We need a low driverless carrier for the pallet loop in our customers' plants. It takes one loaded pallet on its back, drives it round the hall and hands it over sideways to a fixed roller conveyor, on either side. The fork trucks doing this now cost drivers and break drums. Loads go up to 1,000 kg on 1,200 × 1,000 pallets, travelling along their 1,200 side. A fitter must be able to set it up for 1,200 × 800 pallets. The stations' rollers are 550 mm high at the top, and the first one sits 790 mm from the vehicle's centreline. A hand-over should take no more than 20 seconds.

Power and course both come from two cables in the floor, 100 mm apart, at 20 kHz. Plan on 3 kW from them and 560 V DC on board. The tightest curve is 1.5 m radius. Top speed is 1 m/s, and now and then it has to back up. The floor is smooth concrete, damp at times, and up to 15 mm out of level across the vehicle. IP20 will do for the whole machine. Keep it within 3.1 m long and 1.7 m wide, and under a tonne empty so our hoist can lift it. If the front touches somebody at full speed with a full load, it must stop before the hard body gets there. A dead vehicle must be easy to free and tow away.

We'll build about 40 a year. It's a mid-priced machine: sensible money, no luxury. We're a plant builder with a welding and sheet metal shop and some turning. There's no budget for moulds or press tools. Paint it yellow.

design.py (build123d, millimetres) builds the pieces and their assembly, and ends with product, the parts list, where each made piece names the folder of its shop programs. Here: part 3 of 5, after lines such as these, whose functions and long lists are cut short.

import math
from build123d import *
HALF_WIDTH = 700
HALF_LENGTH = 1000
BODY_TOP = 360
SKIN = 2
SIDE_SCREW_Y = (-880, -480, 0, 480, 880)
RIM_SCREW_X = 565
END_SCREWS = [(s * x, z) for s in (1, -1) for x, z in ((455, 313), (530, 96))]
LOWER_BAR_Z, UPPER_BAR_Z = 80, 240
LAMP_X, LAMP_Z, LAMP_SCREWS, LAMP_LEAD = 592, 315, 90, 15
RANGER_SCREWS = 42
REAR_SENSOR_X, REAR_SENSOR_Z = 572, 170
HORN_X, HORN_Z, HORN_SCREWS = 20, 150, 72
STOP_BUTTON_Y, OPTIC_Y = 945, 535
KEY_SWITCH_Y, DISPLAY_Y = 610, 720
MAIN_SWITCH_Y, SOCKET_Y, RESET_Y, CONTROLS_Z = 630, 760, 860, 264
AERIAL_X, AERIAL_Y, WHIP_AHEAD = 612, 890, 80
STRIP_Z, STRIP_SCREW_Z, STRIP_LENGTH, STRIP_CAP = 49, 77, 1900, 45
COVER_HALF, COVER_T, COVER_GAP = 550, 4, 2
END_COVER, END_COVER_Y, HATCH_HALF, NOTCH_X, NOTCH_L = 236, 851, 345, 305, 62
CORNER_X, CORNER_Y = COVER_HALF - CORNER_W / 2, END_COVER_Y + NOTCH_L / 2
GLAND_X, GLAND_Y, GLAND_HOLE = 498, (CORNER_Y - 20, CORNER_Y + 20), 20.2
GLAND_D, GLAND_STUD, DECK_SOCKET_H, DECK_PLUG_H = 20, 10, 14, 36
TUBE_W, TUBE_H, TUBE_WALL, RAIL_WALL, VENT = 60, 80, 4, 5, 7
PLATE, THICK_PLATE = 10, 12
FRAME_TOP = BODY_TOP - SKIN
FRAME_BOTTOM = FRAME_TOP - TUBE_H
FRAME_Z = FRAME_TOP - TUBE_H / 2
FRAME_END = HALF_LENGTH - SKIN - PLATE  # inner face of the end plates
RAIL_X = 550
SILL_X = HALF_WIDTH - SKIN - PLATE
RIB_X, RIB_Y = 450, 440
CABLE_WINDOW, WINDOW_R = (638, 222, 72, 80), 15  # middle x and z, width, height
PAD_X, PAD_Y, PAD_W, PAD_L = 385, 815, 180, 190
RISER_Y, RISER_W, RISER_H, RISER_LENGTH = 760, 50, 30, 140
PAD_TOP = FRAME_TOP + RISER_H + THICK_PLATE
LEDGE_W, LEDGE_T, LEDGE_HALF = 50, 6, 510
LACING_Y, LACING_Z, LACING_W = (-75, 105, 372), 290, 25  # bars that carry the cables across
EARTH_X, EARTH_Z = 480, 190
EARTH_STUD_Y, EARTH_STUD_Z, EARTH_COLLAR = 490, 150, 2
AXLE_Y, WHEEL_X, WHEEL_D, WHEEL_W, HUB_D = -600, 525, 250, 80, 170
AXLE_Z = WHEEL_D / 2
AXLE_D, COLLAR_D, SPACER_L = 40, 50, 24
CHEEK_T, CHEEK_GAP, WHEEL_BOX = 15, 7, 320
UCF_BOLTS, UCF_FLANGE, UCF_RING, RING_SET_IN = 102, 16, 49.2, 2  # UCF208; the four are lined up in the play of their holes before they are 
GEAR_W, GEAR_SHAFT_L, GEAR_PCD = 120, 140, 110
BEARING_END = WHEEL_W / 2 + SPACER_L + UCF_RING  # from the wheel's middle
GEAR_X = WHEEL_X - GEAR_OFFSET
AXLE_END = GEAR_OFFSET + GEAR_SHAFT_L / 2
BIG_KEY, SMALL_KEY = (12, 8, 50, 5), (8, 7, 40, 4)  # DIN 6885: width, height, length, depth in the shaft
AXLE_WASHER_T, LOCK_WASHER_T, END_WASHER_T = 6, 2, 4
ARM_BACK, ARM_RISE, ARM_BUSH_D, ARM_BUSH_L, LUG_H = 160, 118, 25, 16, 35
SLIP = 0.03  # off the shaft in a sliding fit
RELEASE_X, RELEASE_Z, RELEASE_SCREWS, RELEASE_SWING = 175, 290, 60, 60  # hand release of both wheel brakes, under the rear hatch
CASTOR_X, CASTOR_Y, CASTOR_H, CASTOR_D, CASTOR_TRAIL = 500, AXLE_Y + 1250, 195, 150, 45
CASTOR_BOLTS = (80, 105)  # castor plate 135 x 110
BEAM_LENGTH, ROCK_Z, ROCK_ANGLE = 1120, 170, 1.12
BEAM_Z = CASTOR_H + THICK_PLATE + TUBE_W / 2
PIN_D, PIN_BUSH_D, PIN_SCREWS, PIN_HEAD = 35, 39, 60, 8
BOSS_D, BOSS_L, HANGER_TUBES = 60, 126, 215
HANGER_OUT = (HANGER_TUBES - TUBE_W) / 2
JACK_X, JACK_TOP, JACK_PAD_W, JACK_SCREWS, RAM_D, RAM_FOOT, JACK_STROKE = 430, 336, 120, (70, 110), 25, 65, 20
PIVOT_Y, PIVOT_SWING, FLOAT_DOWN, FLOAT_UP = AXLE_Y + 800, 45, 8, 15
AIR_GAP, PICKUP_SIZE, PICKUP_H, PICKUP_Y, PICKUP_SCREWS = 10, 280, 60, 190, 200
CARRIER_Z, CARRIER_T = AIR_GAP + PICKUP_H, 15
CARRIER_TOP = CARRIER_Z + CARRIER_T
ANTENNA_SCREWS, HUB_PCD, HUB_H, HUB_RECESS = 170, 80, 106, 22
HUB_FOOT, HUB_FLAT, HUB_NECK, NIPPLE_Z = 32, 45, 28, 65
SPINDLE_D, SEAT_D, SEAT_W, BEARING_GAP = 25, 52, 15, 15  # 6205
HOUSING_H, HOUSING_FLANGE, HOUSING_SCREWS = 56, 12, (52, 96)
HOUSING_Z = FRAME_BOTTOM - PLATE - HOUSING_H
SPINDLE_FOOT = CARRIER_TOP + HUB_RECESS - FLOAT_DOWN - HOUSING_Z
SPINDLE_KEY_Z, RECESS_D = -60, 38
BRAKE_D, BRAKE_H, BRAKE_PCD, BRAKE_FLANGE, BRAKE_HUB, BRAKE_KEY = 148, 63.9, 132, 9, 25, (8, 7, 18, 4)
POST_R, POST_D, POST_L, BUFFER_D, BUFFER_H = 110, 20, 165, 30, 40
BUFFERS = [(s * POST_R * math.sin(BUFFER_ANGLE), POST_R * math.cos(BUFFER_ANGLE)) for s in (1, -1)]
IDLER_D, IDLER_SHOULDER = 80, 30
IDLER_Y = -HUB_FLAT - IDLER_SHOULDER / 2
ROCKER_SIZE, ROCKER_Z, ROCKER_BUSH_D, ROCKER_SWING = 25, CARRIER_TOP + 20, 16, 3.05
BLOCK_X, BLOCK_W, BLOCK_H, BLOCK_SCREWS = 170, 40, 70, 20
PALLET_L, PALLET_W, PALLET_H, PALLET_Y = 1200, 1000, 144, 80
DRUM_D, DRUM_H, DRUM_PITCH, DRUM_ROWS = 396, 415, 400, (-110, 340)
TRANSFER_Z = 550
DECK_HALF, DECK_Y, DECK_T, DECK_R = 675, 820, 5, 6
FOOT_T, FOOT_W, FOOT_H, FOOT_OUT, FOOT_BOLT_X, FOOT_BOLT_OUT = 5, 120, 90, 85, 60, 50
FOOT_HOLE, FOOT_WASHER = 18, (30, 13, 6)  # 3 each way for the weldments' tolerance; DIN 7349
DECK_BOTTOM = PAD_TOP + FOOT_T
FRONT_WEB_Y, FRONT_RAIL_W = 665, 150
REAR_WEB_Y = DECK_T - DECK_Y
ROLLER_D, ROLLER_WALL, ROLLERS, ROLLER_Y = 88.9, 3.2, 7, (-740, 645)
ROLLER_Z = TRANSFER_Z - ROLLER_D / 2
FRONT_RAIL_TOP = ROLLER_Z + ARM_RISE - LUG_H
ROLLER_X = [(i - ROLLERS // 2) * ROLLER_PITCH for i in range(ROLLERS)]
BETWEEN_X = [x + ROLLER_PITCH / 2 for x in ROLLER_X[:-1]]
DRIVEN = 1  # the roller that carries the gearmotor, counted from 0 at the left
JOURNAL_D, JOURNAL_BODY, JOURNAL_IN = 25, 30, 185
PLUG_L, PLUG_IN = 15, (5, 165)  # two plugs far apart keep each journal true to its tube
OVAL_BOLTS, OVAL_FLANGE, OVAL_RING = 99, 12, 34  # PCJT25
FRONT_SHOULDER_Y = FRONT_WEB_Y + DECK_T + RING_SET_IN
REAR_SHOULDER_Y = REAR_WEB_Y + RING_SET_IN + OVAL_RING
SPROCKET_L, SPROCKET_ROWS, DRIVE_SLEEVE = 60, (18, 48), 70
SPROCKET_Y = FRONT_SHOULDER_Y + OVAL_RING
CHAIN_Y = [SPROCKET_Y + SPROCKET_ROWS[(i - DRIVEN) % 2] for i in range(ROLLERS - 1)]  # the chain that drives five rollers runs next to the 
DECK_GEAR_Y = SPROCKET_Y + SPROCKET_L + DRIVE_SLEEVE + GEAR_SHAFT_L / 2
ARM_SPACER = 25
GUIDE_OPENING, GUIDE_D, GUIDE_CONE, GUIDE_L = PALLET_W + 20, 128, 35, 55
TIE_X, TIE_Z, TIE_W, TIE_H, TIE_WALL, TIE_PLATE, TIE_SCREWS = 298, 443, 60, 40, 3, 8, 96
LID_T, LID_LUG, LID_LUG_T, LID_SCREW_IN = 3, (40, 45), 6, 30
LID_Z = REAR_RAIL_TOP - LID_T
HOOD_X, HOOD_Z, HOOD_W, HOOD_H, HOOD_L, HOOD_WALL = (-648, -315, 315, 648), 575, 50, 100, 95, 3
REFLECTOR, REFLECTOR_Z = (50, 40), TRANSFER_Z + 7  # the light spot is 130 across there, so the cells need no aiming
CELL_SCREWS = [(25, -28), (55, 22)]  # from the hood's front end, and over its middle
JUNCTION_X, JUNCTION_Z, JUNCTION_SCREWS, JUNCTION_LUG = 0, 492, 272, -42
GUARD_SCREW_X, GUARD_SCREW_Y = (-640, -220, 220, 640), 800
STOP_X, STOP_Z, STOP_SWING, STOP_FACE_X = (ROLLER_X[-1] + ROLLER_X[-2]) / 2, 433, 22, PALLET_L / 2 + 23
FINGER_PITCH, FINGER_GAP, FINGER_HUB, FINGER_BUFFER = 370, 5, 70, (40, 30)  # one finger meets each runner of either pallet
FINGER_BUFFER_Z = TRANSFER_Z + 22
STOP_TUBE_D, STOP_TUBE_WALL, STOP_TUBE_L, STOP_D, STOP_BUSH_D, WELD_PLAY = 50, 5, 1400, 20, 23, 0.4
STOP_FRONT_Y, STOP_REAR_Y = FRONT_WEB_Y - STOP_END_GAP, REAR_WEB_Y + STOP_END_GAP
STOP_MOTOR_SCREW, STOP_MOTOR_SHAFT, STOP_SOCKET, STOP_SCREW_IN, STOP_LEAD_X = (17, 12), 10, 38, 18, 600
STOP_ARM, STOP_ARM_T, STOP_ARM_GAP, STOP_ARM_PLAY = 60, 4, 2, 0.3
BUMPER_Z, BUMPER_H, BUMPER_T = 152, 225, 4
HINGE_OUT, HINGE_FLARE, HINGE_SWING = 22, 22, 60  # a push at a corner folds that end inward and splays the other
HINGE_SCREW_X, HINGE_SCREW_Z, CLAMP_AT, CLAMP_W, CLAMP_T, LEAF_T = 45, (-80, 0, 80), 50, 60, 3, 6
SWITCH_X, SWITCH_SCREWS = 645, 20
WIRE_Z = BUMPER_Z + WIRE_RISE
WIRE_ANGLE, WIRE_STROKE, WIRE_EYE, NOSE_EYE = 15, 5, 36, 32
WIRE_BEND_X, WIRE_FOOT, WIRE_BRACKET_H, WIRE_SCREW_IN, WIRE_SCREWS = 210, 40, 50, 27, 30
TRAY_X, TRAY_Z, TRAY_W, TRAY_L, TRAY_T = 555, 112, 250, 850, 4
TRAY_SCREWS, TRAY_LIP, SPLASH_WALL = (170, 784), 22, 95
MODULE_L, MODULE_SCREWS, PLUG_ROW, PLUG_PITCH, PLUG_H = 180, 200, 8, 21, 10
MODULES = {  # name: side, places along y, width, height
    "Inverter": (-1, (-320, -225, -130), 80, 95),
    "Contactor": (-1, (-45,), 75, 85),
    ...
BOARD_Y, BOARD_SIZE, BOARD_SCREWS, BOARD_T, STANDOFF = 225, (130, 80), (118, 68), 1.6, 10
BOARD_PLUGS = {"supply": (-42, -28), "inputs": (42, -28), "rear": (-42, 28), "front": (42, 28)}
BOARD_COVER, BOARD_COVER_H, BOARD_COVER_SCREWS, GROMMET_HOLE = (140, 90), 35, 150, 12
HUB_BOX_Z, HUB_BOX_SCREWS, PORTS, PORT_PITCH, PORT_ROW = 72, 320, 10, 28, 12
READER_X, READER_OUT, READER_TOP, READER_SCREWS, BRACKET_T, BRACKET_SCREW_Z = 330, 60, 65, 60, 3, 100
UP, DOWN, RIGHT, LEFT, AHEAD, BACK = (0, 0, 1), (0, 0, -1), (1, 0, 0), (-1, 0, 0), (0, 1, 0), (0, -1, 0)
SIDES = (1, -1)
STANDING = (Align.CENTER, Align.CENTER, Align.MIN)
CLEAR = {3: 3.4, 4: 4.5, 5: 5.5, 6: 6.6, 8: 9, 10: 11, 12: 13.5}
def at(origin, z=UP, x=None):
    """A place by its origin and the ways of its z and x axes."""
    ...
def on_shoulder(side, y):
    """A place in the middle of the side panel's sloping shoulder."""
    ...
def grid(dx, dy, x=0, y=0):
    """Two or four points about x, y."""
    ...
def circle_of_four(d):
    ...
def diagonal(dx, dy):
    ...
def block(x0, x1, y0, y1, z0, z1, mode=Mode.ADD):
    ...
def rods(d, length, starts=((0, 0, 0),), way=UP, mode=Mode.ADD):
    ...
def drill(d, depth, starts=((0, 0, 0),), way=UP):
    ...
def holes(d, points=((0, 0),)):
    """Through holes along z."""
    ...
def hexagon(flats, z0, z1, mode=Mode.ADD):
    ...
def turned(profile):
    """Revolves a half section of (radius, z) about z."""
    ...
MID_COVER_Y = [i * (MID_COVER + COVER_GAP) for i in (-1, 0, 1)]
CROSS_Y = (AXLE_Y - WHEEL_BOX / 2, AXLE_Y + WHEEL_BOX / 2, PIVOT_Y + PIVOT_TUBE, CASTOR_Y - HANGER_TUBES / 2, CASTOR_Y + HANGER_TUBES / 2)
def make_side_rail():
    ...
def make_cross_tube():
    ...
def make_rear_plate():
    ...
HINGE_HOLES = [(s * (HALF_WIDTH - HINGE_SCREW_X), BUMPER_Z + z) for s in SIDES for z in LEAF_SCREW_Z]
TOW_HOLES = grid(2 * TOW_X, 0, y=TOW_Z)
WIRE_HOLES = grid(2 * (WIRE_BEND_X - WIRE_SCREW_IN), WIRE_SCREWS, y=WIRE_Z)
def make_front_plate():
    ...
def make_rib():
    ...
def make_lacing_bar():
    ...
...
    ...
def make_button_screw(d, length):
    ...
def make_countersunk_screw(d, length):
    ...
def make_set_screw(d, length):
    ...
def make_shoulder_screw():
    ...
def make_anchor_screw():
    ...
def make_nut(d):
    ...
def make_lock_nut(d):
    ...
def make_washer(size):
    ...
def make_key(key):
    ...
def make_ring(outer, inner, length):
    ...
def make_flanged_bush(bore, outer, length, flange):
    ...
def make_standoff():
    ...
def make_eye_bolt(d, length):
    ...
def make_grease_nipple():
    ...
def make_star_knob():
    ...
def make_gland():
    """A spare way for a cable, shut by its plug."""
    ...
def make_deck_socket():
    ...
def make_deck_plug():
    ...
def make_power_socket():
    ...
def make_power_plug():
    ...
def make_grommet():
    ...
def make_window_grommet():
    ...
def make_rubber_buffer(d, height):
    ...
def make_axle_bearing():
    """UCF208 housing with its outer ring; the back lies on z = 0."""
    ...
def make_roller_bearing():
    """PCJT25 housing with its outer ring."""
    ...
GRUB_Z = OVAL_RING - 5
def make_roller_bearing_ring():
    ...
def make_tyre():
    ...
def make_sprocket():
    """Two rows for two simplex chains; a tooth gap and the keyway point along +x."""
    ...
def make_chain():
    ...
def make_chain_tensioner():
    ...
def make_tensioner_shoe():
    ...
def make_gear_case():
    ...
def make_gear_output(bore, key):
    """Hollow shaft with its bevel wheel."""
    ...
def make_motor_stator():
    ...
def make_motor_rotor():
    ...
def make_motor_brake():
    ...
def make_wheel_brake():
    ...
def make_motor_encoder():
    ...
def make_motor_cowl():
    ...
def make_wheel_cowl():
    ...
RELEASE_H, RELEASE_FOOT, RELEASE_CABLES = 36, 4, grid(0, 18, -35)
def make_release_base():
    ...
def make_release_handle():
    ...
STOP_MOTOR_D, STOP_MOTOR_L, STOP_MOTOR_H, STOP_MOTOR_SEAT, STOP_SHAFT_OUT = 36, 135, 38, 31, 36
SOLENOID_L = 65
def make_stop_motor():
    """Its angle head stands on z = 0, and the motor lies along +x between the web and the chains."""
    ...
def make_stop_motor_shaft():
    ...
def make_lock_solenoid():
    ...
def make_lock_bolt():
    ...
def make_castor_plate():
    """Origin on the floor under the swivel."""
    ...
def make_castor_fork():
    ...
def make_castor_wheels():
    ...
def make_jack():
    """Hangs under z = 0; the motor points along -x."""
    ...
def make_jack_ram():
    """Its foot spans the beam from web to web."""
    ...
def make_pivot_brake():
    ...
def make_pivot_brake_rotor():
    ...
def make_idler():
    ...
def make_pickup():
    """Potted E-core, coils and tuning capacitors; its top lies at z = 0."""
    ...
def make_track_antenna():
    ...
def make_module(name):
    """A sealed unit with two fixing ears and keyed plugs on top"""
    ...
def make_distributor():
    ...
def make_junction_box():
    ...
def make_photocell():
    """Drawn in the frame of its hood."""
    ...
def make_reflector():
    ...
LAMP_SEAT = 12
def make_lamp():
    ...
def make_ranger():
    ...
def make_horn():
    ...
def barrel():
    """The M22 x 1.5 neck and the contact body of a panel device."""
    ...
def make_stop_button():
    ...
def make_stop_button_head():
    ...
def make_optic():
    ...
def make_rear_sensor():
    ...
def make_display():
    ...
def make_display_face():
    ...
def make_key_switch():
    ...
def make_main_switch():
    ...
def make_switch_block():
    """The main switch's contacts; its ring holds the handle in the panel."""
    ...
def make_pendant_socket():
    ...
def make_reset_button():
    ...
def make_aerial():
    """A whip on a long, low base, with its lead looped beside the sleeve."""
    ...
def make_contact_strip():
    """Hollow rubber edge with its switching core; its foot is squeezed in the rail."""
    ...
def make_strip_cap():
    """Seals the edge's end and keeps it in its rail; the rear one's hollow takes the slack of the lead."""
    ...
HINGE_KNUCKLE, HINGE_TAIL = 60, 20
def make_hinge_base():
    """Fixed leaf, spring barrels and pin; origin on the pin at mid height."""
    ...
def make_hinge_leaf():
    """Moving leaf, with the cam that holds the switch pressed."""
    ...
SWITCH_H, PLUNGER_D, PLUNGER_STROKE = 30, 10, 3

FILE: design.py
def make_bumper_switch():
    """The plunger points along +x."""
    with BuildPart() as switch:
        block(-35, 15, -16, 16, 0, SWITCH_H)
        drill(PLUNGER_D + 0.1, 30, [(15, 0, HINGE_OUT)], LEFT)
        holes(CLEAR[4], grid(0, SWITCH_SCREWS))
    return switch.part


def make_switch_plunger():
    with BuildPart() as plunger:
        rods(PLUNGER_D, 48, [(HALF_WIDTH - HINGE_TAIL - SWITCH_X, 0, HINGE_OUT)], LEFT)
        fillet(plunger.edges().sort_by(Axis.X)[-1], 4)
    return plunger.part


def make_wire_switch():
    with BuildPart() as switch:
        barrel()
        rods(30, 14)
        drill(PLUNGER_D + 0.1, 28 + WIRE_STROKE, [(0, 0, 14)], DOWN)
    return switch.part


def make_wire_plunger():
    with BuildPart() as plunger:
        rods(PLUNGER_D, WIRE_EYE, [(0, 0, -14)])
        with Locations(at((0, 0, WIRE_EYE - 7), RIGHT)):
            Torus(7, 2)
    return plunger.part


JAW_W, JAW_GAP, JAW_PIN, TURNBUCKLE_L = 12, 5, 4, 140


def make_turnbuckle():
    """Origin on the jaw's pin"""
    with BuildPart() as buckle:
        block(-JAW_W / 2, JAW_W / 2, -4, 4, -4, 13)
        block(-JAW_GAP / 2, JAW_GAP / 2, -4, 4, -4, 9, Mode.SUBTRACT)
        turned([(0, 13), (2, 13), (2, 36), (3.5, 36), (3.5, 92), (2, 92), (2, 115), (2.5, 117), (2.5, TURNBUCKLE_L), (0, TURNBUCKLE_L)])
        for z in (33, 92):
            hexagon(7, z, z + 3)
        drill(CLEAR[JAW_PIN], JAW_W, way=RIGHT)
        drill(JAW_PIN, JAW_W, way=LEFT)
    return buckle.part


# ---------------------------------------------------------------- the load

def make_pallet():
    board, width, blocks = 22, 145, 78
    along, across = (PALLET_L - width) / 2, (PALLET_W - width) / 2
    with BuildPart() as pallet:
        with GridLocations(0, across, 1, 3):
            Box(PALLET_L, width, board, align=STANDING)
        with Locations((0, 0, board)), GridLocations(along, across, 3, 3):
            Box(width, width, blocks, align=STANDING)
        with Locations((0, 0, board + blocks)), GridLocations(along, 0, 3, 1):
            Box(width, PALLET_W, board, align=STANDING)
        with Locations((0, 0, PALLET_H - board)), GridLocations(0, across / 2, 1, 5):
            Box(PALLET_L, width, board, align=STANDING)
    return pallet.part


CHIME = 14


def make_drum():
    r = DRUM_D / 2 - 3
    with BuildPart() as drum:
        rods(2 * r, DRUM_H)
        drill(2 * r - 6, DRUM_H - 8, [(0, 0, 4)])
    return drum.part


def make_drum_chime():
    r = DRUM_D / 2
    return revolved([(r - 3, 0), (r - 1, 0), (r, 3), (r, CHIME - 3), (r - 1, CHIME), (r - 3, CHIME)])


# ---------------------------------------------------------------- places

PLACES = {}


def placed(name, piece, places):
    """The copies of a piece; their places are kept for the order of assembly."""
    PLACES[name] = list(places)
    return [place * piece for place in PLACES[name]]


def lifted(places, z):
    return [place * Pos(0, 0, z) for place in places]


def spread(places, points, z=0, way=UP):
    return [place * at((x, y, z), way) for place in places for x, y in points]


def facing(s, origin):
    """An upright piece whose own x points to side s."""
    return at(origin, (0, -s, 0), (s, 0, 0))


HERE, ABOUT = Location(), Rot(0, 0, 180)
ENDS = (HERE, ABOUT)
RIBS = [facing(s, (0, y, 0)) for s in SIDES for y in (*CROSS_Y[:2], RIB_Y)]
REAR_FACE, FRONT_FACE = END_FACES = [t * at((0, -HALF_LENGTH, 0), BACK) for t in ENDS]
STRIPS = [t * at((HALF_WIDTH, 0, STRIP_Z), BACK) for t in ENDS]
LAMPS, RANGERS = spread(END_FACES, grid(2 * LAMP_X, 0, y=LAMP_Z)), spread(END_FACES, [(0, LAMP_Z)])
MID_COVERS = [Pos(0, y, FRAME_TOP) for y in MID_COVER_Y]
END_COVERS = [t * Pos(0, -END_COVER_Y, FRAME_TOP) for t in ENDS]
CORNER_COVERS = [t * Pos(CORNER_X, s * CORNER_Y, FRAME_TOP) for t in ENDS for s in SIDES]
OUTLETS = {(s, end, k): Pos(s * GLAND_X, end * y, FRAME_TOP + COVER_T) for s in SIDES for end in SIDES for k, y in enumerate(GLAND_Y)}
POWER_OUTLET, SPARE_OUTLETS = (-1, 1, 1), ((1, 1, 1), (1, -1, 1), (-1, -1, 1))
DECK_SOCKETS = [place for key, place in OUTLETS.items() if key not in (POWER_OUTLET, *SPARE_OUTLETS)]
WIRE_BRACKETS = [Pos(s * WIRE_BEND_X, HALF_LENGTH, WIRE_Z) * Rot(0, 90 - 90 * s, 0) for s in SIDES]
DEVICES = {
    "Stop button": [on_shoulder(s, k * STOP_BUTTON_Y) for s in SIDES for k in SIDES],
    "Handshake optic": [on_shoulder(s, k * OPTIC_Y) for s in SIDES for k in SIDES],
    "Key switch": [on_shoulder(1, KEY_SWITCH_Y)],
    "Display": [on_shoulder(1, DISPLAY_Y)],
    "Main switch": [at((HALF_WIDTH, MAIN_SWITCH_Y, CONTROLS_Z), RIGHT)],
    "Pendant socket": [at((HALF_WIDTH, SOCKET_Y, CONTROLS_Z), RIGHT)],
    "Reset button": [at((HALF_WIDTH, RESET_Y, CONTROLS_Z), RIGHT)],
    "Aerial": [Pos(AERIAL_X, AERIAL_Y, BODY_TOP)],
    "Rear sensor": spread([REAR_FACE], grid(2 * REAR_SENSOR_X, 0, y=REAR_SENSOR_Z)),
    "Wire switch": [bracket * WIRE_SWITCH_PLACE for bracket in WIRE_BRACKETS],
}
TURNBUCKLES = lifted(DEVICES["Wire switch"], WIRE_EYE - JAW_PIN)
HINGES = [Pos(s * HALF_WIDTH, HINGE_Y, BUMPER_Z) * Rot(0, 90 - 90 * s, 0) for s in SIDES]
LEAVES = [hinge * LEAF for hinge in HINGES]
SWITCHES = [at((s * SWITCH_X, HALF_LENGTH, BUMPER_Z), AHEAD, (s, 0, 0)) for s in SIDES]
NOSE = at((0, HINGE_Y + NOSE_Y, WIRE_Z), BACK)

WHEELS = [at((s * WHEEL_X, AXLE_Y, AXLE_Z), (s, 0, 0)) for s in SIDES]
CHEEK_OUT = WHEEL_W / 2 + CHEEK_GAP + CHEEK_T
AXLE_BEARINGS = [at((s * (WHEEL_X + k * CHEEK_OUT), AXLE_Y, AXLE_Z), (s * k, 0, 0), (0, -s * k, 0)) for s in SIDES for k in SIDES]
AXLE_ENDS = [w * Pos(0, 0, BEARING_END) for w in WHEELS] + [w * at((0, 0, -AXLE_END), DOWN) for w in WHEELS]
GEARS = [at((s * GEAR_X, AXLE_Y, AXLE_Z), RIGHT) for s in SIDES]
DECK_GEAR = at((ROLLER_X[DRIVEN], DECK_GEAR_Y, ROLLER_Z), BACK)
ARM_SIDES = (-1, 1, 1)  # the face of each gear case that carries the torque arm
ARMS = [g * Pos(0, 0, k * (GEAR_W + PLATE) / 2) for g, k in zip(GEARS + [DECK_GEAR], ARM_SIDES)]
ARM_EYES = [arm * Pos(-ARM_BACK, ARM_RISE) for arm in ARMS]
LUGS = [eye * at((0, 0, s * ARM_BUSH_L / 2), (0, 0, s), (s, 0, 0)) for eye, s in zip(ARM_EYES, SIDES)] + [ARM_EYES[2] * at((0, 0, ARM_BUSH_L / 2 + ARM_SPACER), UP, LEFT)]
RELEASE = at((RELEASE_X, -FRAME_END, RELEASE_Z), AHEAD)

CASTORS = [Pos(s * CASTOR_X, CASTOR_Y) for s in SIDES]
ROCKS = [facing(s, (0, CASTOR_Y, ROCK_Z)) for s in SIDES]
JACKS = [at((s * JACK_X, CASTOR_Y, JACK_TOP), UP, (s, 0, 0)) for s in SIDES]
PIVOT = Pos(0, PIVOT_Y)
PIVOT_BEARINGS = [PIVOT * Pos(0, 0, HOUSING_Z + z) for z in (0, SEAT_W + BEARING_GAP)]
PIVOT_BRAKE = PIVOT * Pos(0, 0, FRAME_BOTTOM)
ROCKER = PIVOT * Pos(0, IDLER_Y, ROCKER_Z)
IDLERS = [at((s * (BLOCK_X + BLOCK_W / 2), PIVOT_Y + IDLER_Y, IDLER_D / 2), (s, 0, 0)) for s in SIDES]

ROLLER_AXES = [at((x, 0, ROLLER_Z), AHEAD, DOWN if i % 2 else UP) for i, x in enumerate(ROLLER_X)]
DRIVEN_AXIS = ROLLER_AXES[DRIVEN]
PLUG_Y = [ROLLER_Y[0] + deep for deep in PLUG_IN] + [ROLLER_Y[1] - PLUG_L - deep for deep in PLUG_IN]
GUIDES = [axis * at((0, 0, PALLET_Y + k * GUIDE_OPENING / 2), (0, 0, k)) for axis in ROLLER_AXES[::2] for k in SIDES]
REAR_WEB, FRONT_WEB = at((0, -DECK_Y, 0), BACK), at((0, FRONT_WEB_Y, 0), BACK)
REAR_BEARINGS, FRONT_BEARINGS = ([at((x, y, ROLLER_Z), AHEAD, LEFT if x > 0 else RIGHT) for x in ROLLER_X] for y in (REAR_WEB_Y, FRONT_WEB_Y + DECK_T))
LID_LUGS = [Pos(x, REAR_WEB_Y, LID_Z) for x in BETWEEN_X]
TENSIONERS = [Pos(x, y, DECK_BOTTOM + DECK_T) for x, y in TENSIONER_SPOTS]
STOPS = [at((s * STOP_X, STOP_FRONT_Y, STOP_Z), BACK, (s, 0, 0)) for s in SIDES]
FINGERS = [(s, PALLET_Y + k * FINGER_PITCH) for s in SIDES for k in (1, 0, -1)]
FINGER_PADS = [at((s * FINGER_PAD_X, y, FINGER_BUFFER_Z), (-s, 0, 0)) for s, y in FINGERS]
STOP_ARMS = [at((s * STOP_X, FRONT_WEB_Y + DECK_T + STOP_ARM_GAP, STOP_Z), AHEAD, LEFT) for s in SIDES]
STOP_MOTORS = [arm * Pos(0, 0, STOP_ARM_T) * Rot(0, 0, 90 + 90 * s) for arm, s in zip(STOP_ARMS, SIDES)]
SOLENOIDS = [at((x, FRONT_WEB_Y + DECK_T, z), AHEAD) for x, z in BOLT_HOLES]
HOODS = spread([REAR_WEB], [(x, HOOD_Z) for x in HOOD_X])
FOOT_BOLTS = spread([Pos(s * PAD_X, 0) for s in SIDES], grid(FOOT_BOLT_X, 2 * (DECK_Y + FOOT_BOLT_OUT)), DECK_BOTTOM)
SHAFT_ENDS = [axis * Pos(0, 0, DECK_GEAR_Y + GEAR_SHAFT_L / 2 if i == DRIVEN else SPROCKET_Y + SPROCKET_L) for i, axis in enumerate(ROLLER_AXES)]
SHAFT_ENDS += [PIVOT * Pos(0, 0, HOUSING_Z + SPINDLE_TOP), PIVOT * at((0, 0, HOUSING_Z + SPINDLE_FOOT), DOWN)]
KEY_SEATS = lifted(ROLLER_AXES, FRONT_SHOULDER_Y + JOURNAL_KEYS[0]) + [DRIVEN_AXIS * Pos(0, 0, DECK_GEAR_Y), PIVOT * Pos(0, 0, HOUSING_Z + SPINDLE_KEY_Z)]

TRAYS = {s: Pos(s * TRAY_X, 0, TRAY_Z) for s in SIDES}
ON_TRAY = {name: [TRAYS[side] * Pos(0, y, TRAY_T) for y in ys] for name, (side, ys, _, _) in MODULES.items()}
BOARD = TRAYS[1] * Pos(0, BOARD_Y, TRAY_T + STANDOFF)
BOARD_LID = BOARD * Pos(0, 0, BOARD_COVER_H - STANDOFF)
DISTRIBUTORS = [t * at((0, -FRAME_END, HUB_BOX_Z), AHEAD) for t in ENDS]
EARTH = at((-EARTH_X, RIB_Y - PLATE / 2, EARTH_Z), BACK)
RIB_EARTH = at((EARTH_X, RIB_Y + PLATE / 2, EARTH_Z), AHEAD, RIGHT)
PANEL_EARTH = at((HALF_WIDTH - SKIN - EARTH_COLLAR, EARTH_STUD_Y, EARTH_STUD_Z), LEFT, UP)
READER = Pos(READER_X, FRAME_END - READER_OUT, READER_TOP)
DRUMS = [Pos(i * DRUM_PITCH, y, TRANSFER_Z + PALLET_H + tier * DRUM_H) for tier in (0, 1) for i in (-1, 0, 1) for y in DRUM_ROWS]

if __name__ == "__main__":
    assembly = Compound(children=[
        *placed("Side rail", make_side_rail(), [t * at((RAIL_X, 0, FRAME_Z), BACK) for t in ENDS]),  # Side rail
        *placed("Cross tube", make_cross_tube(), [at((0, y, FRAME_Z), RIGHT) for y in CROSS_Y]),  # Cross tube
        *placed("Rear plate", make_rear_plate(), [at((0, -FRAME_END, 0), BACK)]),  # Rear plate
        *placed("Front plate", make_front_plate(), [facing(-1, (0, FRAME_END, 0))]),  # Front plate
        *placed("Rib", make_rib(), RIBS),  # Rib
        *placed("Lacing bar", make_lacing_bar(), [at((0, y, LACING_Z + PLATE / 2), RIGHT) for y in LACING_Y]),  # Lacing bar
        *placed("Cheek", make_cheek(), [at((s * WHEEL_X + x, AXLE_Y, AXLE_Z), RIGHT) for s in SIDES for x in (-CHEEK_OUT, CHEEK_OUT - CHEEK_T)]),  # Cheek
        *placed("Sill", make_sill(), [at((x, 0, 0), RIGHT) for x in (SILL_X, -SILL_X - PLATE)]),  # Sill
        *placed("Tray bearer", make_tray_bearer(), [Pos(s * TRAY_X, 0, TRAY_Z - PLATE) * t * Pos(0, PLATE / 2 - RIB_Y) for s in SIDES for t in ENDS]),  # Tray bearer
        *placed("Cover ledge", make_cover_ledge(), [t * Pos(0, -FRAME_END, FRAME_TOP - LEDGE_T) for t in ENDS]),  # Cover ledge
        *placed("Riser", make_riser(), [t * at((s * PAD_X, -RISER_Y, FRAME_TOP + RISER_H / 2), RIGHT) for t in ENDS for s in SIDES]),  # Riser
        *placed("Deck pad", make_deck_pad(), [t * Pos(s * PAD_X, -PAD_Y, FRAME_TOP + RISER_H) for t in ENDS for s in SIDES]),  # Deck pad
        *placed("Torque lug", make_torque_lug(), LUGS[:2]),  # Torque lug
        *placed("Pivot pad", make_pivot_pad(), lifted([PIVOT], FRAME_BOTTOM - PLATE)),  # Pivot pad
        *placed("Jack pad", make_jack_pad(), JACKS),  # Jack pad
        *placed("Hanger", make_hanger(), lifted(ROCKS, HANGER_OUT - THICK_PLATE)),  # Hanger
        *placed("Right panel", make_right_panel(), [HERE]),  # Right panel
        *placed("Left panel", make_left_panel(), [ABOUT]),  # Left panel
        *placed("Rear panel", make_rear_panel(), [Pos(0, -HALF_LENGTH)]),  # Rear panel
        *placed("Front panel", make_front_panel(), [ABOUT * Pos(0, -HALF_LENGTH)]),  # Front panel
        *placed("Upper bar", make_upper_bar(), [Pos(0, -HALF_LENGTH, UPPER_BAR_Z)]),  # Upper bar

        *placed("Lower bar", make_lower_bar(), [Pos(0, -HALF_LENGTH, LOWER_BAR_Z)]),  # Lower bar
        *placed("Rim screw", make_button_screw(5, 8), spread(ENDS, [(RIM_SCREW_X, y) for y in SIDE_SCREW_Y], BODY_TOP)),  # Rim screw
        *placed("End panel screw", make_button_screw(6, 12), spread(END_FACES, END_SCREWS)),  # End panel screw
        *placed("Strip rail", make_strip_rail(), STRIPS),  # Strip rail
        *placed("Strip screw", make_button_screw(6, 16), [t * at((HALF_WIDTH + STRIP_RAIL_BACK, y, STRIP_SCREW_Z), RIGHT) for t in ENDS for y in SIDE_SCREW_Y]),  # Strip screw
        *placed("Contact strip", make_contact_strip(), STRIPS),  # Contact strip
        *placed("Strip cap", make_strip_cap(), [strip * Pos(0, 0, k * (STRIP_LENGTH + STRIP_CAP) / 2) for strip, s in zip(STRIPS, SIDES) for k in (s, -s)]),  # Strip cap
        *placed("Mid cover", make_mid_cover(), MID_COVERS),  # Mid cover
        *placed("End cover", make_end_cover(), END_COVERS),  # End cover
        *placed("Corner cover", make_corner_cover(), CORNER_COVERS),  # Corner cover
        *placed("Cover screw", make_countersunk_screw(5, 12), spread(MID_COVERS, MID_COVER_HOLES, COVER_T) + spread(CORNER_COVERS, CORNER_HOLES, COVER_T)),  # Cover screw
        *placed("Star knob", make_star_knob(), spread(END_COVERS, KNOB_HOLES, COVER_T)),  # Star knob
        *placed("Gland", make_gland(), [OUTLETS[key] for key in SPARE_OUTLETS]),  # Gland
        *placed("Deck socket", make_deck_socket(), DECK_SOCKETS),  # Deck socket
        *placed("Deck plug", make_deck_plug(), DECK_SOCKETS),  # Deck plug
        *placed("Power socket", make_power_socket(), [OUTLETS[POWER_OUTLET]]),  # Power socket
        *placed("Power plug", make_power_plug(), [OUTLETS[POWER_OUTLET]]),  # Power plug
        *placed("Gland nut", make_nut(GLAND_D), spread(CORNER_COVERS, GLAND_HOLES, 0, DOWN)),  # Gland nut
        *placed("Lamp", make_lamp(), LAMPS),  # Lamp
        *placed("Ranger", make_ranger(), RANGERS),  # Ranger
        *placed("Lamp screw", make_cap_screw(4, 25), spread(LAMPS, grid(LAMP_SCREWS, 0), LAMP_SEAT) + spread(RANGERS, grid(RANGER_SCREWS, 0), LAMP_SEAT)),  # Lamp screw
        *placed("Horn", make_horn(), spread([REAR_FACE], [(HORN_X, HORN_Z)], -SKIN, DOWN)),  # Horn
        *placed("Horn screw", make_button_screw(5, 12), spread([REAR_FACE], grid(HORN_SCREWS, 0, HORN_X, HORN_Z))),  # Horn screw
        *placed("Stop button", make_stop_button(), DEVICES["Stop button"]),  # Stop button
        *placed("Stop button head", make_stop_button_head(), DEVICES["Stop button"]),  # Stop button head
        *placed("Handshake optic", make_optic(), DEVICES["Handshake optic"]),  # Handshake optic
        *placed("Key switch", make_key_switch(), DEVICES["Key switch"]),  # Key switch
        *placed("Display", make_display(), DEVICES["Display"]),  # Display
        *placed("Display face", make_display_face(), DEVICES["Display"]),  # Display face
        *placed("Main switch", make_main_switch(), DEVICES["Main switch"]),  # Main switch
        *placed("Pendant socket", make_pendant_socket(), DEVICES["Pendant socket"]),  # Pendant socket
        *placed("Reset button", make_reset_button(), DEVICES["Reset button"]),  # Reset button
        *placed("Aerial", make_aerial(), DEVICES["Aerial"]),  # Aerial
        *placed("Rear sensor", make_rear_sensor(), DEVICES["Rear sensor"]),  # Rear sensor
        *placed("Panel nut", make_nut(22), [place * at((0, 0, -SKIN), DOWN) for name, places in DEVICES.items() if name != "Main switch" for place in places]),  # Panel nut
        *placed("Switch block", make_switch_block(), spread(DEVICES["Main switch"], [(0, 0)], -SKIN, DOWN)),  # Switch block
        *placed("Hinge base", make_hinge_base(), HINGES),  # Hinge base
        *placed("Hinge leaf", make_hinge_leaf(), HINGES),  # Hinge leaf
        *placed("Hinge screw", make_button_screw(6, 16), spread([FRONT_FACE], HINGE_HOLES, 4)),  # Hinge screw
        *placed("Bumper strip", make_bumper_strip(), [Pos(0, HINGE_Y, BUMPER_Z)]),  # Bumper strip
        *placed("Clamp plate", make_clamp_plate(), lifted(LEAVES, LEAF_T / 2 + BUMPER_T)),  # Clamp plate
        *placed("Clamp screw", make_button_screw(6, 16), spread(LEAVES, [(0, z) for z in HINGE_SCREW_Z], LEAF_T / 2 + BUMPER_T + CLAMP_T)),  # Clamp screw
        *placed("Bumper switch", make_bumper_switch(), SWITCHES),  # Bumper switch
        *placed("Switch plunger", make_switch_plunger(), SWITCHES),  # Switch plunger
        *placed("Switch screw", make_cap_screw(4, 40), spread(SWITCHES, grid(0, SWITCH_SCREWS), SWITCH_H)),  # Switch screw
        *placed("Wire bracket", make_wire_bracket(), WIRE_BRACKETS),  # Wire bracket
        *placed("Wire bracket screw", make_button_screw(5, 12), spread([FRONT_FACE], WIRE_HOLES, SKIN)),  # Wire bracket screw
        *placed("Wire switch", make_wire_switch(), DEVICES["Wire switch"]),  # Wire switch
        *placed("Wire plunger", make_wire_plunger(), DEVICES["Wire switch"]),  # Wire plunger
        *placed("Turnbuckle", make_turnbuckle(), TURNBUCKLES),  # Turnbuckle
        *placed("Jaw screw", make_cap_screw(JAW_PIN, JAW_W), [buckle * at((JAW_W / 2, 0, 0), RIGHT) for buckle in TURNBUCKLES]),  # Jaw screw
        *placed("Towing eye", make_eye_bolt(12, 20.5), spread([FRONT_FACE], TOW_HOLES, -SKIN - PLATE, DOWN)),  # Towing eye
        *placed("Eye bolt", make_eye_bolt(8, 16), [NOSE]),  # Eye bolt
        *placed("Wide washer", make_washer(WIDE_WASHER), [NOSE * at((0, 0, -BUMPER_T), DOWN)] + spread([PIVOT], PICKUP_HOLES, CARRIER_TOP)),  # Wide washer
        *placed("Eye nut", make_lock_nut(8), [NOSE * at((0, 0, -BUMPER_T - WIDE_WASHER[2]), DOWN)]),  # Eye nut
        *placed("Axle", make_axle(), WHEELS),  # Axle
        *placed("Axle key", make_key(BIG_KEY), [w * Pos(AXLE_D / 2 - BIG_KEY[3], 0, z) for z in AXLE_KEYS for w in WHEELS]),  # Axle key
        *placed("Wheel hub", make_wheel_hub(), lifted(WHEELS, -WHEEL_W / 2)),  # Wheel hub
        *placed("Tyre", make_tyre(), lifted(WHEELS, -WHEEL_W / 2)),  # Tyre
        *placed("Axle spacer", make_axle_spacer(), lifted(WHEELS, WHEEL_W / 2) + lifted(WHEELS, -BEARING_END - SPACER_L)),  # Axle spacer
        *placed("Axle bearing", make_axle_bearing(), AXLE_BEARINGS),  # Axle bearing
        *placed("Axle bearing ring", make_ring(51.8, AXLE_D, UCF_RING), lifted(AXLE_BEARINGS, RING_SET_IN)),  # Axle bearing ring
        *placed("Axle bearing screw", make_cap_screw(14, 30), spread(AXLE_BEARINGS, grid(UCF_BOLTS, UCF_BOLTS), UCF_FLANGE)),  # Axle bearing screw
        *placed("Axle washer", make_axle_washer(), AXLE_ENDS),  # Axle washer
        *placed("Lock washer", make_ring(19.5, 13, LOCK_WASHER_T), lifted(AXLE_ENDS, AXLE_WASHER_T)),  # Lock washer
        *placed("Axle screw", make_cap_screw(12, 30), lifted(AXLE_ENDS, AXLE_WASHER_T + LOCK_WASHER_T)),  # Axle screw
        *placed("Wheel gear case", make_gear_case(), GEARS),  # Wheel gear case
        *placed("Wheel gear output", make_gear_output(AXLE_D, BIG_KEY), GEARS),  # Wheel gear output
        *placed("Wheel motor stator", make_motor_stator(), GEARS),  # Wheel motor stator
        *placed("Wheel motor rotor", make_motor_rotor(), GEARS),  # Wheel motor rotor
        *placed("Wheel motor brake", make_wheel_brake(), GEARS),  # Wheel motor brake
        *placed("Wheel motor encoder", make_motor_encoder(), GEARS),  # Wheel motor encoder
        *placed("Wheel motor cowl", make_wheel_cowl(), GEARS),  # Wheel motor cowl
        *placed("Release base", make_release_base(), [RELEASE]),  # Release base
        *placed("Release handle", make_release_handle(), [RELEASE]),  # Release handle
        *placed("Release screw", make_cap_screw(6, 12), spread([RELEASE], grid(0, RELEASE_SCREWS), RELEASE_FOOT)),  # Release screw
        *placed("Torque arm", make_torque_arm(), ARMS),  # Torque arm
        *placed("Arm screw", make_cap_screw(8, 20), [arm * at((x, y, k * PLATE / 2), (0, 0, k)) for arm, k in zip(ARMS, ARM_SIDES) for x, y in circle_of_four(GEAR_PCD)]),  # Arm screw
        *placed("Arm bush", make_ring(ARM_BUSH_D + 0.04, 12.2, ARM_BUSH_L), lifted(ARM_EYES, -ARM_BUSH_L / 2)),  # Arm bush
        *placed("Lug screw", make_cap_screw(12, 30), [eye * at((0, 0, -s * ARM_BUSH_L / 2), (0, 0, -s)) for eye, s in zip(ARM_EYES, SIDES)]),  # Lug screw
        *placed("Beam", make_beam(), [at((0, CASTOR_Y, BEAM_Z), RIGHT)]),  # Beam
        *placed("Saddle", make_saddle(), lifted(ROCKS, TUBE_H / 2)),  # Saddle
        *placed("Beam boss", make_beam_boss(), lifted(ROCKS[:1], -BOSS_L / 2)),  # Beam boss
        *placed("Beam bush", make_flanged_bush(PIN_D, PIN_BUSH_D, 26, 47), lifted(ROCKS, BOSS_L / 2)),  # Beam bush
        *placed("Rocking pin", make_rocking_pin(), lifted(ROCKS[:1], HANGER_OUT)),  # Rocking pin
        *placed("Pin screw", make_cap_screw(8, 20), spread(ROCKS[:1], grid(PIN_SCREWS, 0), HANGER_OUT + PIN_HEAD)),  # Pin screw
        *placed("Castor pad", make_castor_pad(), lifted(CASTORS, CASTOR_H)),  # Castor pad
        *placed("Castor plate", make_castor_plate(), CASTORS),  # Castor plate
        *placed("Castor fork", make_castor_fork(), CASTORS),  # Castor fork
        *placed("Castor wheels", make_castor_wheels(), [castor * at((0, -CASTOR_TRAIL, CASTOR_D / 2), RIGHT) for castor in CASTORS]),  # Castor wheels
        *placed("Castor screw", make_cap_screw(12, 40), spread(CASTORS, grid(*CASTOR_BOLTS), CASTOR_H + THICK_PLATE)),  # Castor screw
        *placed("Castor nut", make_lock_nut(12), spread(CASTORS, grid(*CASTOR_BOLTS), CASTOR_H - PLATE, DOWN)),  # Castor nut
        *placed("Jack", make_jack(), JACKS),  # Jack
        *placed("Jack ram", make_jack_ram(), JACKS),  # Jack ram
        *placed("Jack screw", make_cap_screw(8, 20), spread(JACKS, grid(*JACK_SCREWS), -PLATE, DOWN)),  # Jack screw
        *placed("Pivot housing", make_pivot_housing(), PIVOT_BEARINGS[:1]),  # Pivot housing
        *placed("Housing screw", make_cap_screw(8, 20), spread(PIVOT_BEARINGS[:1], grid(*HOUSING_SCREWS), HOUSING_H - HOUSING_FLANGE, DOWN)),  # Housing screw
        *placed("Pivot outer ring", make_ring(SEAT_D, 33.8, SEAT_W), PIVOT_BEARINGS),  # Pivot outer ring
        *placed("Pivot inner ring", make_ring(33.6, SPINDLE_D, SEAT_W), PIVOT_BEARINGS),  # Pivot inner ring
        *placed("Bearing spacer", make_bearing_spacer(), lifted(PIVOT_BEARINGS, SEAT_W) + lifted(PIVOT_BEARINGS[1:], SEAT_W + BEARING_GAP)),  # Bearing spacer
        *placed("Spindle", make_spindle(), PIVOT_BEARINGS[:1]),  # Spindle
        *placed("Pivot brake", make_pivot_brake(), [PIVOT_BRAKE]),  # Pivot brake
        *placed("Pivot brake rotor", make_pivot_brake_rotor(), [PIVOT_BRAKE]),  # Pivot brake rotor
        *placed("Brake key", make_key(BRAKE_KEY), [PIVOT * Pos(SPINDLE_D / 2 - BRAKE_KEY[3], 0, HOUSING_Z + BRAKE_KEY_Z)]),  # Brake key
        *placed("Brake screw", make_cap_screw(6, 70), spread([PIVOT_BRAKE], BRAKE_HOLES, BRAKE_H)),  # Brake screw
        *placed("Rubber buffer", make_rubber_buffer(BUFFER_D, BUFFER_H), spread([PIVOT], BUFFERS, FRAME_BOTTOM - PLATE, DOWN)),  # Rubber buffer
        *placed("Carrier hub", make_carrier_hub(), lifted([PIVOT], CARRIER_TOP)),  # Carrier hub
        *placed("Grease nipple", make_grease_nipple(), [PIVOT * at((0, -HUB_NECK, CARRIER_TOP + NIPPLE_Z), BACK)]),  # Grease nipple
        *placed("Carrier plate", make_carrier_plate(), lifted([PIVOT], CARRIER_Z)),  # Carrier plate
        *placed("Hub screw", make_countersunk_screw(6, 30), spread([PIVOT], circle_of_four(HUB_PCD), CARRIER_Z, DOWN)),  # Hub screw
        *placed("Stop post", make_stop_post(), [PIVOT * Pos(0, POST_R, CARRIER_TOP)]),  # Stop post
        *placed("Post screw", make_countersunk_screw(8, 30), [PIVOT * at((0, POST_R, CARRIER_Z), DOWN)]),  # Post screw
        *placed("Pickup", make_pickup(), spread([PIVOT], grid(0, 2 * PICKUP_Y), CARRIER_Z)),  # Pickup
        *placed("Pickup screw", make_cap_screw(8, 30), spread([PIVOT], PICKUP_HOLES, CARRIER_TOP + WIDE_WASHER[2])),  # Pickup screw
        *placed("Track antenna", make_track_antenna(), lifted([PIVOT], CARRIER_Z)),  # Track antenna
        *placed("Antenna screw", make_cap_screw(6, 30), spread([PIVOT], grid(ANTENNA_SCREWS, 0), CARRIER_Z - ANTENNA_SEAT, DOWN)),  # Antenna screw
        *placed("Idler rocker", make_idler_rocker(), [ROCKER * at((0, 0, 0), RIGHT)]),  # Idler rocker
        *placed("Rocker bush", make_flanged_bush(12, ROCKER_BUSH_D, 12, 22), [ROCKER * at((0, s * ROCKER_SIZE / 2, 0), (0, s, 0)) for s in SIDES]),  # Rocker bush
        *placed("Rocker screw", make_shoulder_screw(), [PIVOT * at((0, -HUB_FLAT, ROCKER_Z), BACK)]),  # Rocker screw
        *placed("Idler block", make_idler_block(), [ROCKER * t * Pos(BLOCK_X, 0, -ROCKER_SIZE / 2) for t in ENDS]),  # Idler block
        *placed("Block screw", make_cap_screw(6, 40), spread([ROCKER], [(x, 0) for x in BLOCK_SCREW_X], ROCKER_SIZE / 2)),  # Block screw
        *placed("Idler", make_idler(), IDLERS),  # Idler
        *placed("Idler screw", make_shoulder_screw(), IDLERS),  # Idler screw
        *placed("Rear rail", make_rear_rail(), [Pos(0, -DECK_Y)]),  # Rear rail
        *placed("Front rail", make_front_rail(), [Pos(0, FRONT_WEB_Y)]),  # Front rail
        *placed("Rear cap", make_rear_cap(), [at((s * (DECK_HALF + DECK_T / 2), -DECK_Y, 0), RIGHT) for s in SIDES]),  # Rear cap
        *placed("Front cap", make_front_cap(), [at((s * (DECK_HALF + DECK_T / 2), FRONT_WEB_Y, 0), RIGHT) for s in SIDES]),  # Front cap
        *placed("Lid lug", make_lid_lug(), LID_LUGS),  # Lid lug
        *placed("Rail lid", make_rail_lid(), [Pos(0, -DECK_Y, LID_Z)]),  # Rail lid
        *placed("Lid screw", make_button_screw(6, 12), spread(LID_LUGS, [(0, LID_SCREW_IN)], LID_T)),  # Lid screw
        *placed("Rear foot", make_rear_foot(), [Pos(s * PAD_X, -DECK_Y, PAD_TOP) for s in SIDES]),  # Rear foot
        *placed("Front foot", make_front_foot(), [Pos(s * PAD_X, DECK_Y, PAD_TOP) for s in SIDES]),  # Front foot
        *placed("Deck lug", make_deck_lug(), LUGS[2:]),  # Deck lug
        *placed("Foot washer", make_washer(FOOT_WASHER), FOOT_BOLTS),  # Foot washer
        *placed("Foot screw", make_cap_screw(12, 25), lifted(FOOT_BOLTS, FOOT_WASHER[2])),  # Foot screw
        *placed("Hood", make_hood(), HOODS),  # Hood
        *placed("Photocell", make_photocell(), HOODS),  # Photocell
        *placed("Photocell screw", make_button_screw(4, 10), [hood * at((HOOD_W / 2, up, back), RIGHT) for hood in HOODS for back, up in CELL_SCREWS]),  # Photocell screw
        *placed("Reflector", make_reflector(), spread([FRONT_WEB], [(x, REFLECTOR_Z) for x in HOOD_X])),  # Reflector
        *placed("Junction box", make_junction_box(), [REAR_WEB * Pos(JUNCTION_X, JUNCTION_Z)]),  # Junction box
        *placed("Junction screw", make_cap_screw(5, 16), spread([REAR_WEB], JUNCTION_HOLES, 10)),  # Junction screw
        *placed("Tie", make_tie(), [at((s * TIE_X, (FRONT_WEB_Y + REAR_WEB_Y) / 2, TIE_Z), BACK) for s in SIDES]),  # Tie
        *placed("Tie plate", make_tie_plate(), [at((s * TIE_X, y, TIE_Z), way) for s in SIDES for y, way in ((FRONT_WEB_Y, BACK), (REAR_WEB_Y, AHEAD))]),  # Tie plate
        *placed("Tie screw", make_cap_screw(8, 16), spread([FRONT_WEB], TIE_HOLES, -DECK_T, DOWN) + spread([REAR_WEB], TIE_HOLES)),  # Tie screw
        *placed("Roller tube", make_roller_tube(), lifted(ROLLER_AXES, ROLLER_Y[0])),  # Roller tube
        *placed("Roller plug", make_roller_plug(), [axis * Pos(0, 0, y) for axis in ROLLER_AXES for y in (PLUG_Y[:2] if axis is DRIVEN_AXIS else PLUG_Y)]),  # Roller plug
        *placed("Drive plug", make_drive_plug(), [DRIVEN_AXIS * Pos(0, 0, y) for y in PLUG_Y[2:]]),  # Drive plug
        *placed("Rear journal", make_rear_journal(), [axis * at((0, 0, REAR_SHOULDER_Y), DOWN) for axis in ROLLER_AXES]),  # Rear journal
        *placed("Front journal", make_front_journal(), lifted(ROLLER_AXES[:DRIVEN] + ROLLER_AXES[DRIVEN + 1:], FRONT_SHOULDER_Y)),  # Front journal
        *placed("Drive journal", make_drive_journal(), lifted([DRIVEN_AXIS], FRONT_SHOULDER_Y)),  # Drive journal
        *placed("Guide cone", make_guide_cone(), GUIDES),  # Guide cone
        *placed("Guide screw", make_set_screw(8, 16), [guide * at((ROLLER_D / 2 + 16, 0, GUIDE_SCREW_Z), RIGHT) for guide in GUIDES]),  # Guide screw
        *placed("Roller bearing", make_roller_bearing(), REAR_BEARINGS + FRONT_BEARINGS),  # Roller bearing
        *placed("Rear bearing ring", make_roller_bearing_ring(), lifted(REAR_BEARINGS, RING_SET_IN)),  # Rear bearing ring
        *placed("Front bearing ring", make_ring(33.7, JOURNAL_D, OVAL_RING), lifted(FRONT_BEARINGS, RING_SET_IN)),  # Front bearing ring
        *placed("Grub screw", make_set_screw(6, 6), [bearing * at(((JOURNAL_D - SLIP) / 2 + 6, 0, RING_SET_IN + GRUB_Z), RIGHT) for bearing in REAR_BEARINGS]),  # Grub screw
        *placed("Roller bearing screw", make_button_screw(10, 30), spread([REAR_WEB, FRONT_WEB], OVAL_HOLES)),  # Roller bearing screw
        *placed("Roller bearing nut", make_lock_nut(10), spread([REAR_WEB, FRONT_WEB], OVAL_HOLES, -DECK_T - OVAL_FLANGE, DOWN)),  # Roller bearing nut
        *placed("Sprocket", make_sprocket(), lifted(ROLLER_AXES, SPROCKET_Y)),  # Sprocket
        *placed("Key", make_key(SMALL_KEY), [seat * Pos(JOURNAL_D / 2 - SMALL_KEY[3], 0) for seat in KEY_SEATS]),  # Key
        *placed("End washer", make_end_washer(), SHAFT_ENDS),  # End washer
        *placed("End screw", make_cap_screw(8, 20), lifted(SHAFT_ENDS, END_WASHER_T)),  # End screw
        *placed("Chain", make_chain(), [at((x, CHAIN_Y[i], ROLLER_Z), AHEAD if i % 2 else BACK) for i, x in enumerate(ROLLER_X[:-1])]),  # Chain
        *placed("Chain tensioner", make_chain_tensioner(), TENSIONERS),  # Chain tensioner
        *placed("Tensioner shoe", make_tensioner_shoe(), TENSIONERS),  # Tensioner shoe
        *placed("Tensioner screw", make_button_screw(5, 12), [at((x, y, DECK_BOTTOM), DOWN) for x, y in TENSIONER_HOLES]),  # Tensioner screw
        *placed("Chain guard", make_chain_guard(), [Pos(0, DECK_Y)]),  # Chain guard
        *placed("Guard screw", make_button_screw(5, 8), [Pos(x, GUARD_SCREW_Y, FRONT_RAIL_TOP + SKIN) for x in GUARD_SCREW_X]),  # Guard screw
        *placed("Slot cover", make_slot_cover(), [Pos(ROLLER_X[DRIVEN], DECK_Y)]),  # Slot cover
        *placed("Slot cover screw", make_button_screw(5, 8), [Pos(x, y, DECK_BOTTOM + DECK_T + SKIN) for x, y in SLOT_COVER_HOLES]),  # Slot cover screw
        *placed("Grommet", make_grommet(), [at((s * STOP_LEAD_X, DECK_Y, STOP_Z), BACK) for s in SIDES] + spread([BOARD_LID], BOARD_PLUGS.values(), 0, DOWN)),  # Grommet
        *placed("Drive sleeve", make_drive_sleeve(), lifted([DRIVEN_AXIS], SPROCKET_Y + SPROCKET_L)),  # Drive sleeve
        *placed("Deck gear case", make_gear_case(), [DECK_GEAR]),  # Deck gear case
        *placed("Deck gear output", make_gear_output(JOURNAL_D, SMALL_KEY), [DECK_GEAR * Rot(0, 0, -90)]),  # Deck gear output
        *placed("Deck motor stator", make_motor_stator(), [DECK_GEAR]),  # Deck motor stator
        *placed("Deck motor rotor", make_motor_rotor(), [DECK_GEAR]),  # Deck motor rotor
        *placed("Deck motor brake", make_motor_brake(), [DECK_GEAR]),  # Deck motor brake
        *placed("Deck motor cowl", make_motor_cowl(), [DECK_GEAR]),  # Deck motor cowl
        *placed("Arm spacer", make_arm_spacer(), lifted(ARM_EYES[2:], ARM_BUSH_L / 2)),  # Arm spacer
        *placed("Deck lug screw", make_cap_screw(12, 55), [ARM_EYES[2] * at((0, 0, -ARM_BUSH_L / 2), DOWN)]),  # Deck lug screw
        *placed("Stop shaft", make_stop_shaft(), STOPS),  # Stop shaft
        *placed("Front stub", make_front_stub(), [stop * at((0, 0, 0), DOWN) for stop in STOPS]),  # Front stub
        *placed("Rear stub", make_rear_stub(), lifted(STOPS, STOP_FRONT_Y - STOP_REAR_Y)),  # Rear stub
        *placed("Stop finger", make_stop_finger(), [facing(s, (s * STOP_X, y, STOP_Z)) for s, y in FINGERS]),  # Stop finger
        *placed("Finger pad", make_finger_pad(), FINGER_PADS),  # Finger pad
        *placed("Finger buffer", make_rubber_buffer(*FINGER_BUFFER), FINGER_PADS),  # Finger buffer

        *placed("Lock lever", make_lock_lever(), [facing(s, (s * STOP_X, STOP_FRONT_Y - THICK_PLATE / 2, STOP_Z)) for s in SIDES]),  # Lock lever
        *placed("Stop bush", make_flanged_bush(STOP_D, STOP_BUSH_D, 11.5, 30), [at((s * STOP_X, y, STOP_Z), way) for y, way in ((FRONT_WEB_Y, BACK), (REAR_WEB_Y, AHEAD)) for s in SIDES]),  # Stop bush
        *placed("Stop motor", make_stop_motor(), STOP_MOTORS),  # Stop motor
        *placed("Stop motor shaft", make_stop_motor_shaft(), STOP_MOTORS),  # Stop motor shaft
        *placed("Stop motor screw", make_cap_screw(4, 35), spread(STOP_MOTORS, diagonal(*STOP_MOTOR_SCREW), STOP_MOTOR_SEAT)),  # Stop motor screw
        *placed("Stop arm", make_stop_arm(), STOP_ARMS),  # Stop arm
        *placed("Anchor screw", make_anchor_screw(), spread([FRONT_WEB], ANCHOR_HOLES, -DECK_T, DOWN)),  # Anchor screw
        *placed("Stop set screw", make_set_screw(6, 12), [stop * at((STOP_MOTOR_SHAFT / 2 - 1 + 12, 0, STOP_SCREW_IN), RIGHT) for stop in STOPS]),  # Stop set screw
        *placed("Lock solenoid", make_lock_solenoid(), SOLENOIDS),  # Lock solenoid
        *placed("Lock bolt", make_lock_bolt(), SOLENOIDS),  # Lock bolt
        *placed("Solenoid screw", make_cap_screw(4, 70), spread([FRONT_WEB], SOLENOID_HOLES, -DECK_T - SOLENOID_L, DOWN)),  # Solenoid screw
        *placed("Control tray", make_control_tray(), [TRAYS[1]]),  # Control tray
        *placed("Power tray", make_power_tray(), [TRAYS[-1]]),  # Power tray
        *placed("Tray screw", make_cap_screw(6, 12), spread(TRAYS.values(), grid(*TRAY_SCREWS), TRAY_T)),  # Tray screw
        *placed("Inverter", make_module("Inverter"), ON_TRAY["Inverter"]),  # Inverter
        *placed("Contactor", make_module("Contactor"), ON_TRAY["Contactor"]),  # Contactor
        *placed("Regulator", make_module("Regulator"), ON_TRAY["Regulator"]),  # Regulator
        *placed("Braking resistor", make_module("Braking resistor"), ON_TRAY["Braking resistor"]),  # Braking resistor
        *placed("Converter", make_module("Converter"), ON_TRAY["Converter"]),  # Converter
        *placed("Buffer", make_module("Buffer"), ON_TRAY["Buffer"]),  # Buffer
        *placed("Safety controller", make_module("Safety controller"), ON_TRAY["Safety controller"]),  # Safety controller
        *placed("PLC", make_module("PLC"), ON_TRAY["PLC"]),  # PLC
        *placed("Stop driver", make_module("Stop driver"), ON_TRAY["Stop driver"]),  # Stop driver
        *placed("Safety relay", make_module("Safety relay"), ON_TRAY["Safety relay"]),  # Safety relay
        *placed("Radio", make_module("Radio"), ON_TRAY["Radio"]),  # Radio
        *placed("Module screw", make_cap_screw(4, 8), spread(sum(ON_TRAY.values(), []), grid(MODULE_SCREWS, 0), 3)),  # Module screw
        *placed("Output board", make_output_board(), [BOARD]),  # Output board
        *placed("Standoff", make_standoff(), spread([BOARD], grid(*BOARD_SCREWS), -STANDOFF)),  # Standoff
        *placed("Board screw", make_cap_screw(3, 6), spread([BOARD], grid(*BOARD_SCREWS), BOARD_T)),  # Board screw
        *placed("Board cover", make_board_cover(), lifted([BOARD], -STANDOFF)),  # Board cover
        *placed("Board cover screw", make_cap_screw(4, 40), spread([BOARD_LID], grid(BOARD_COVER_SCREWS, 0))),  # Board cover screw
        *placed("Distributor", make_distributor(), DISTRIBUTORS),  # Distributor
        *placed("Distributor screw", make_cap_screw(5, 12), spread(DISTRIBUTORS, grid(HUB_BOX_SCREWS, 0), 4)),  # Distributor screw
        *placed("Window grommet", make_window_grommet(), spread(RIBS, [CABLE_WINDOW[:2]])),  # Window grommet
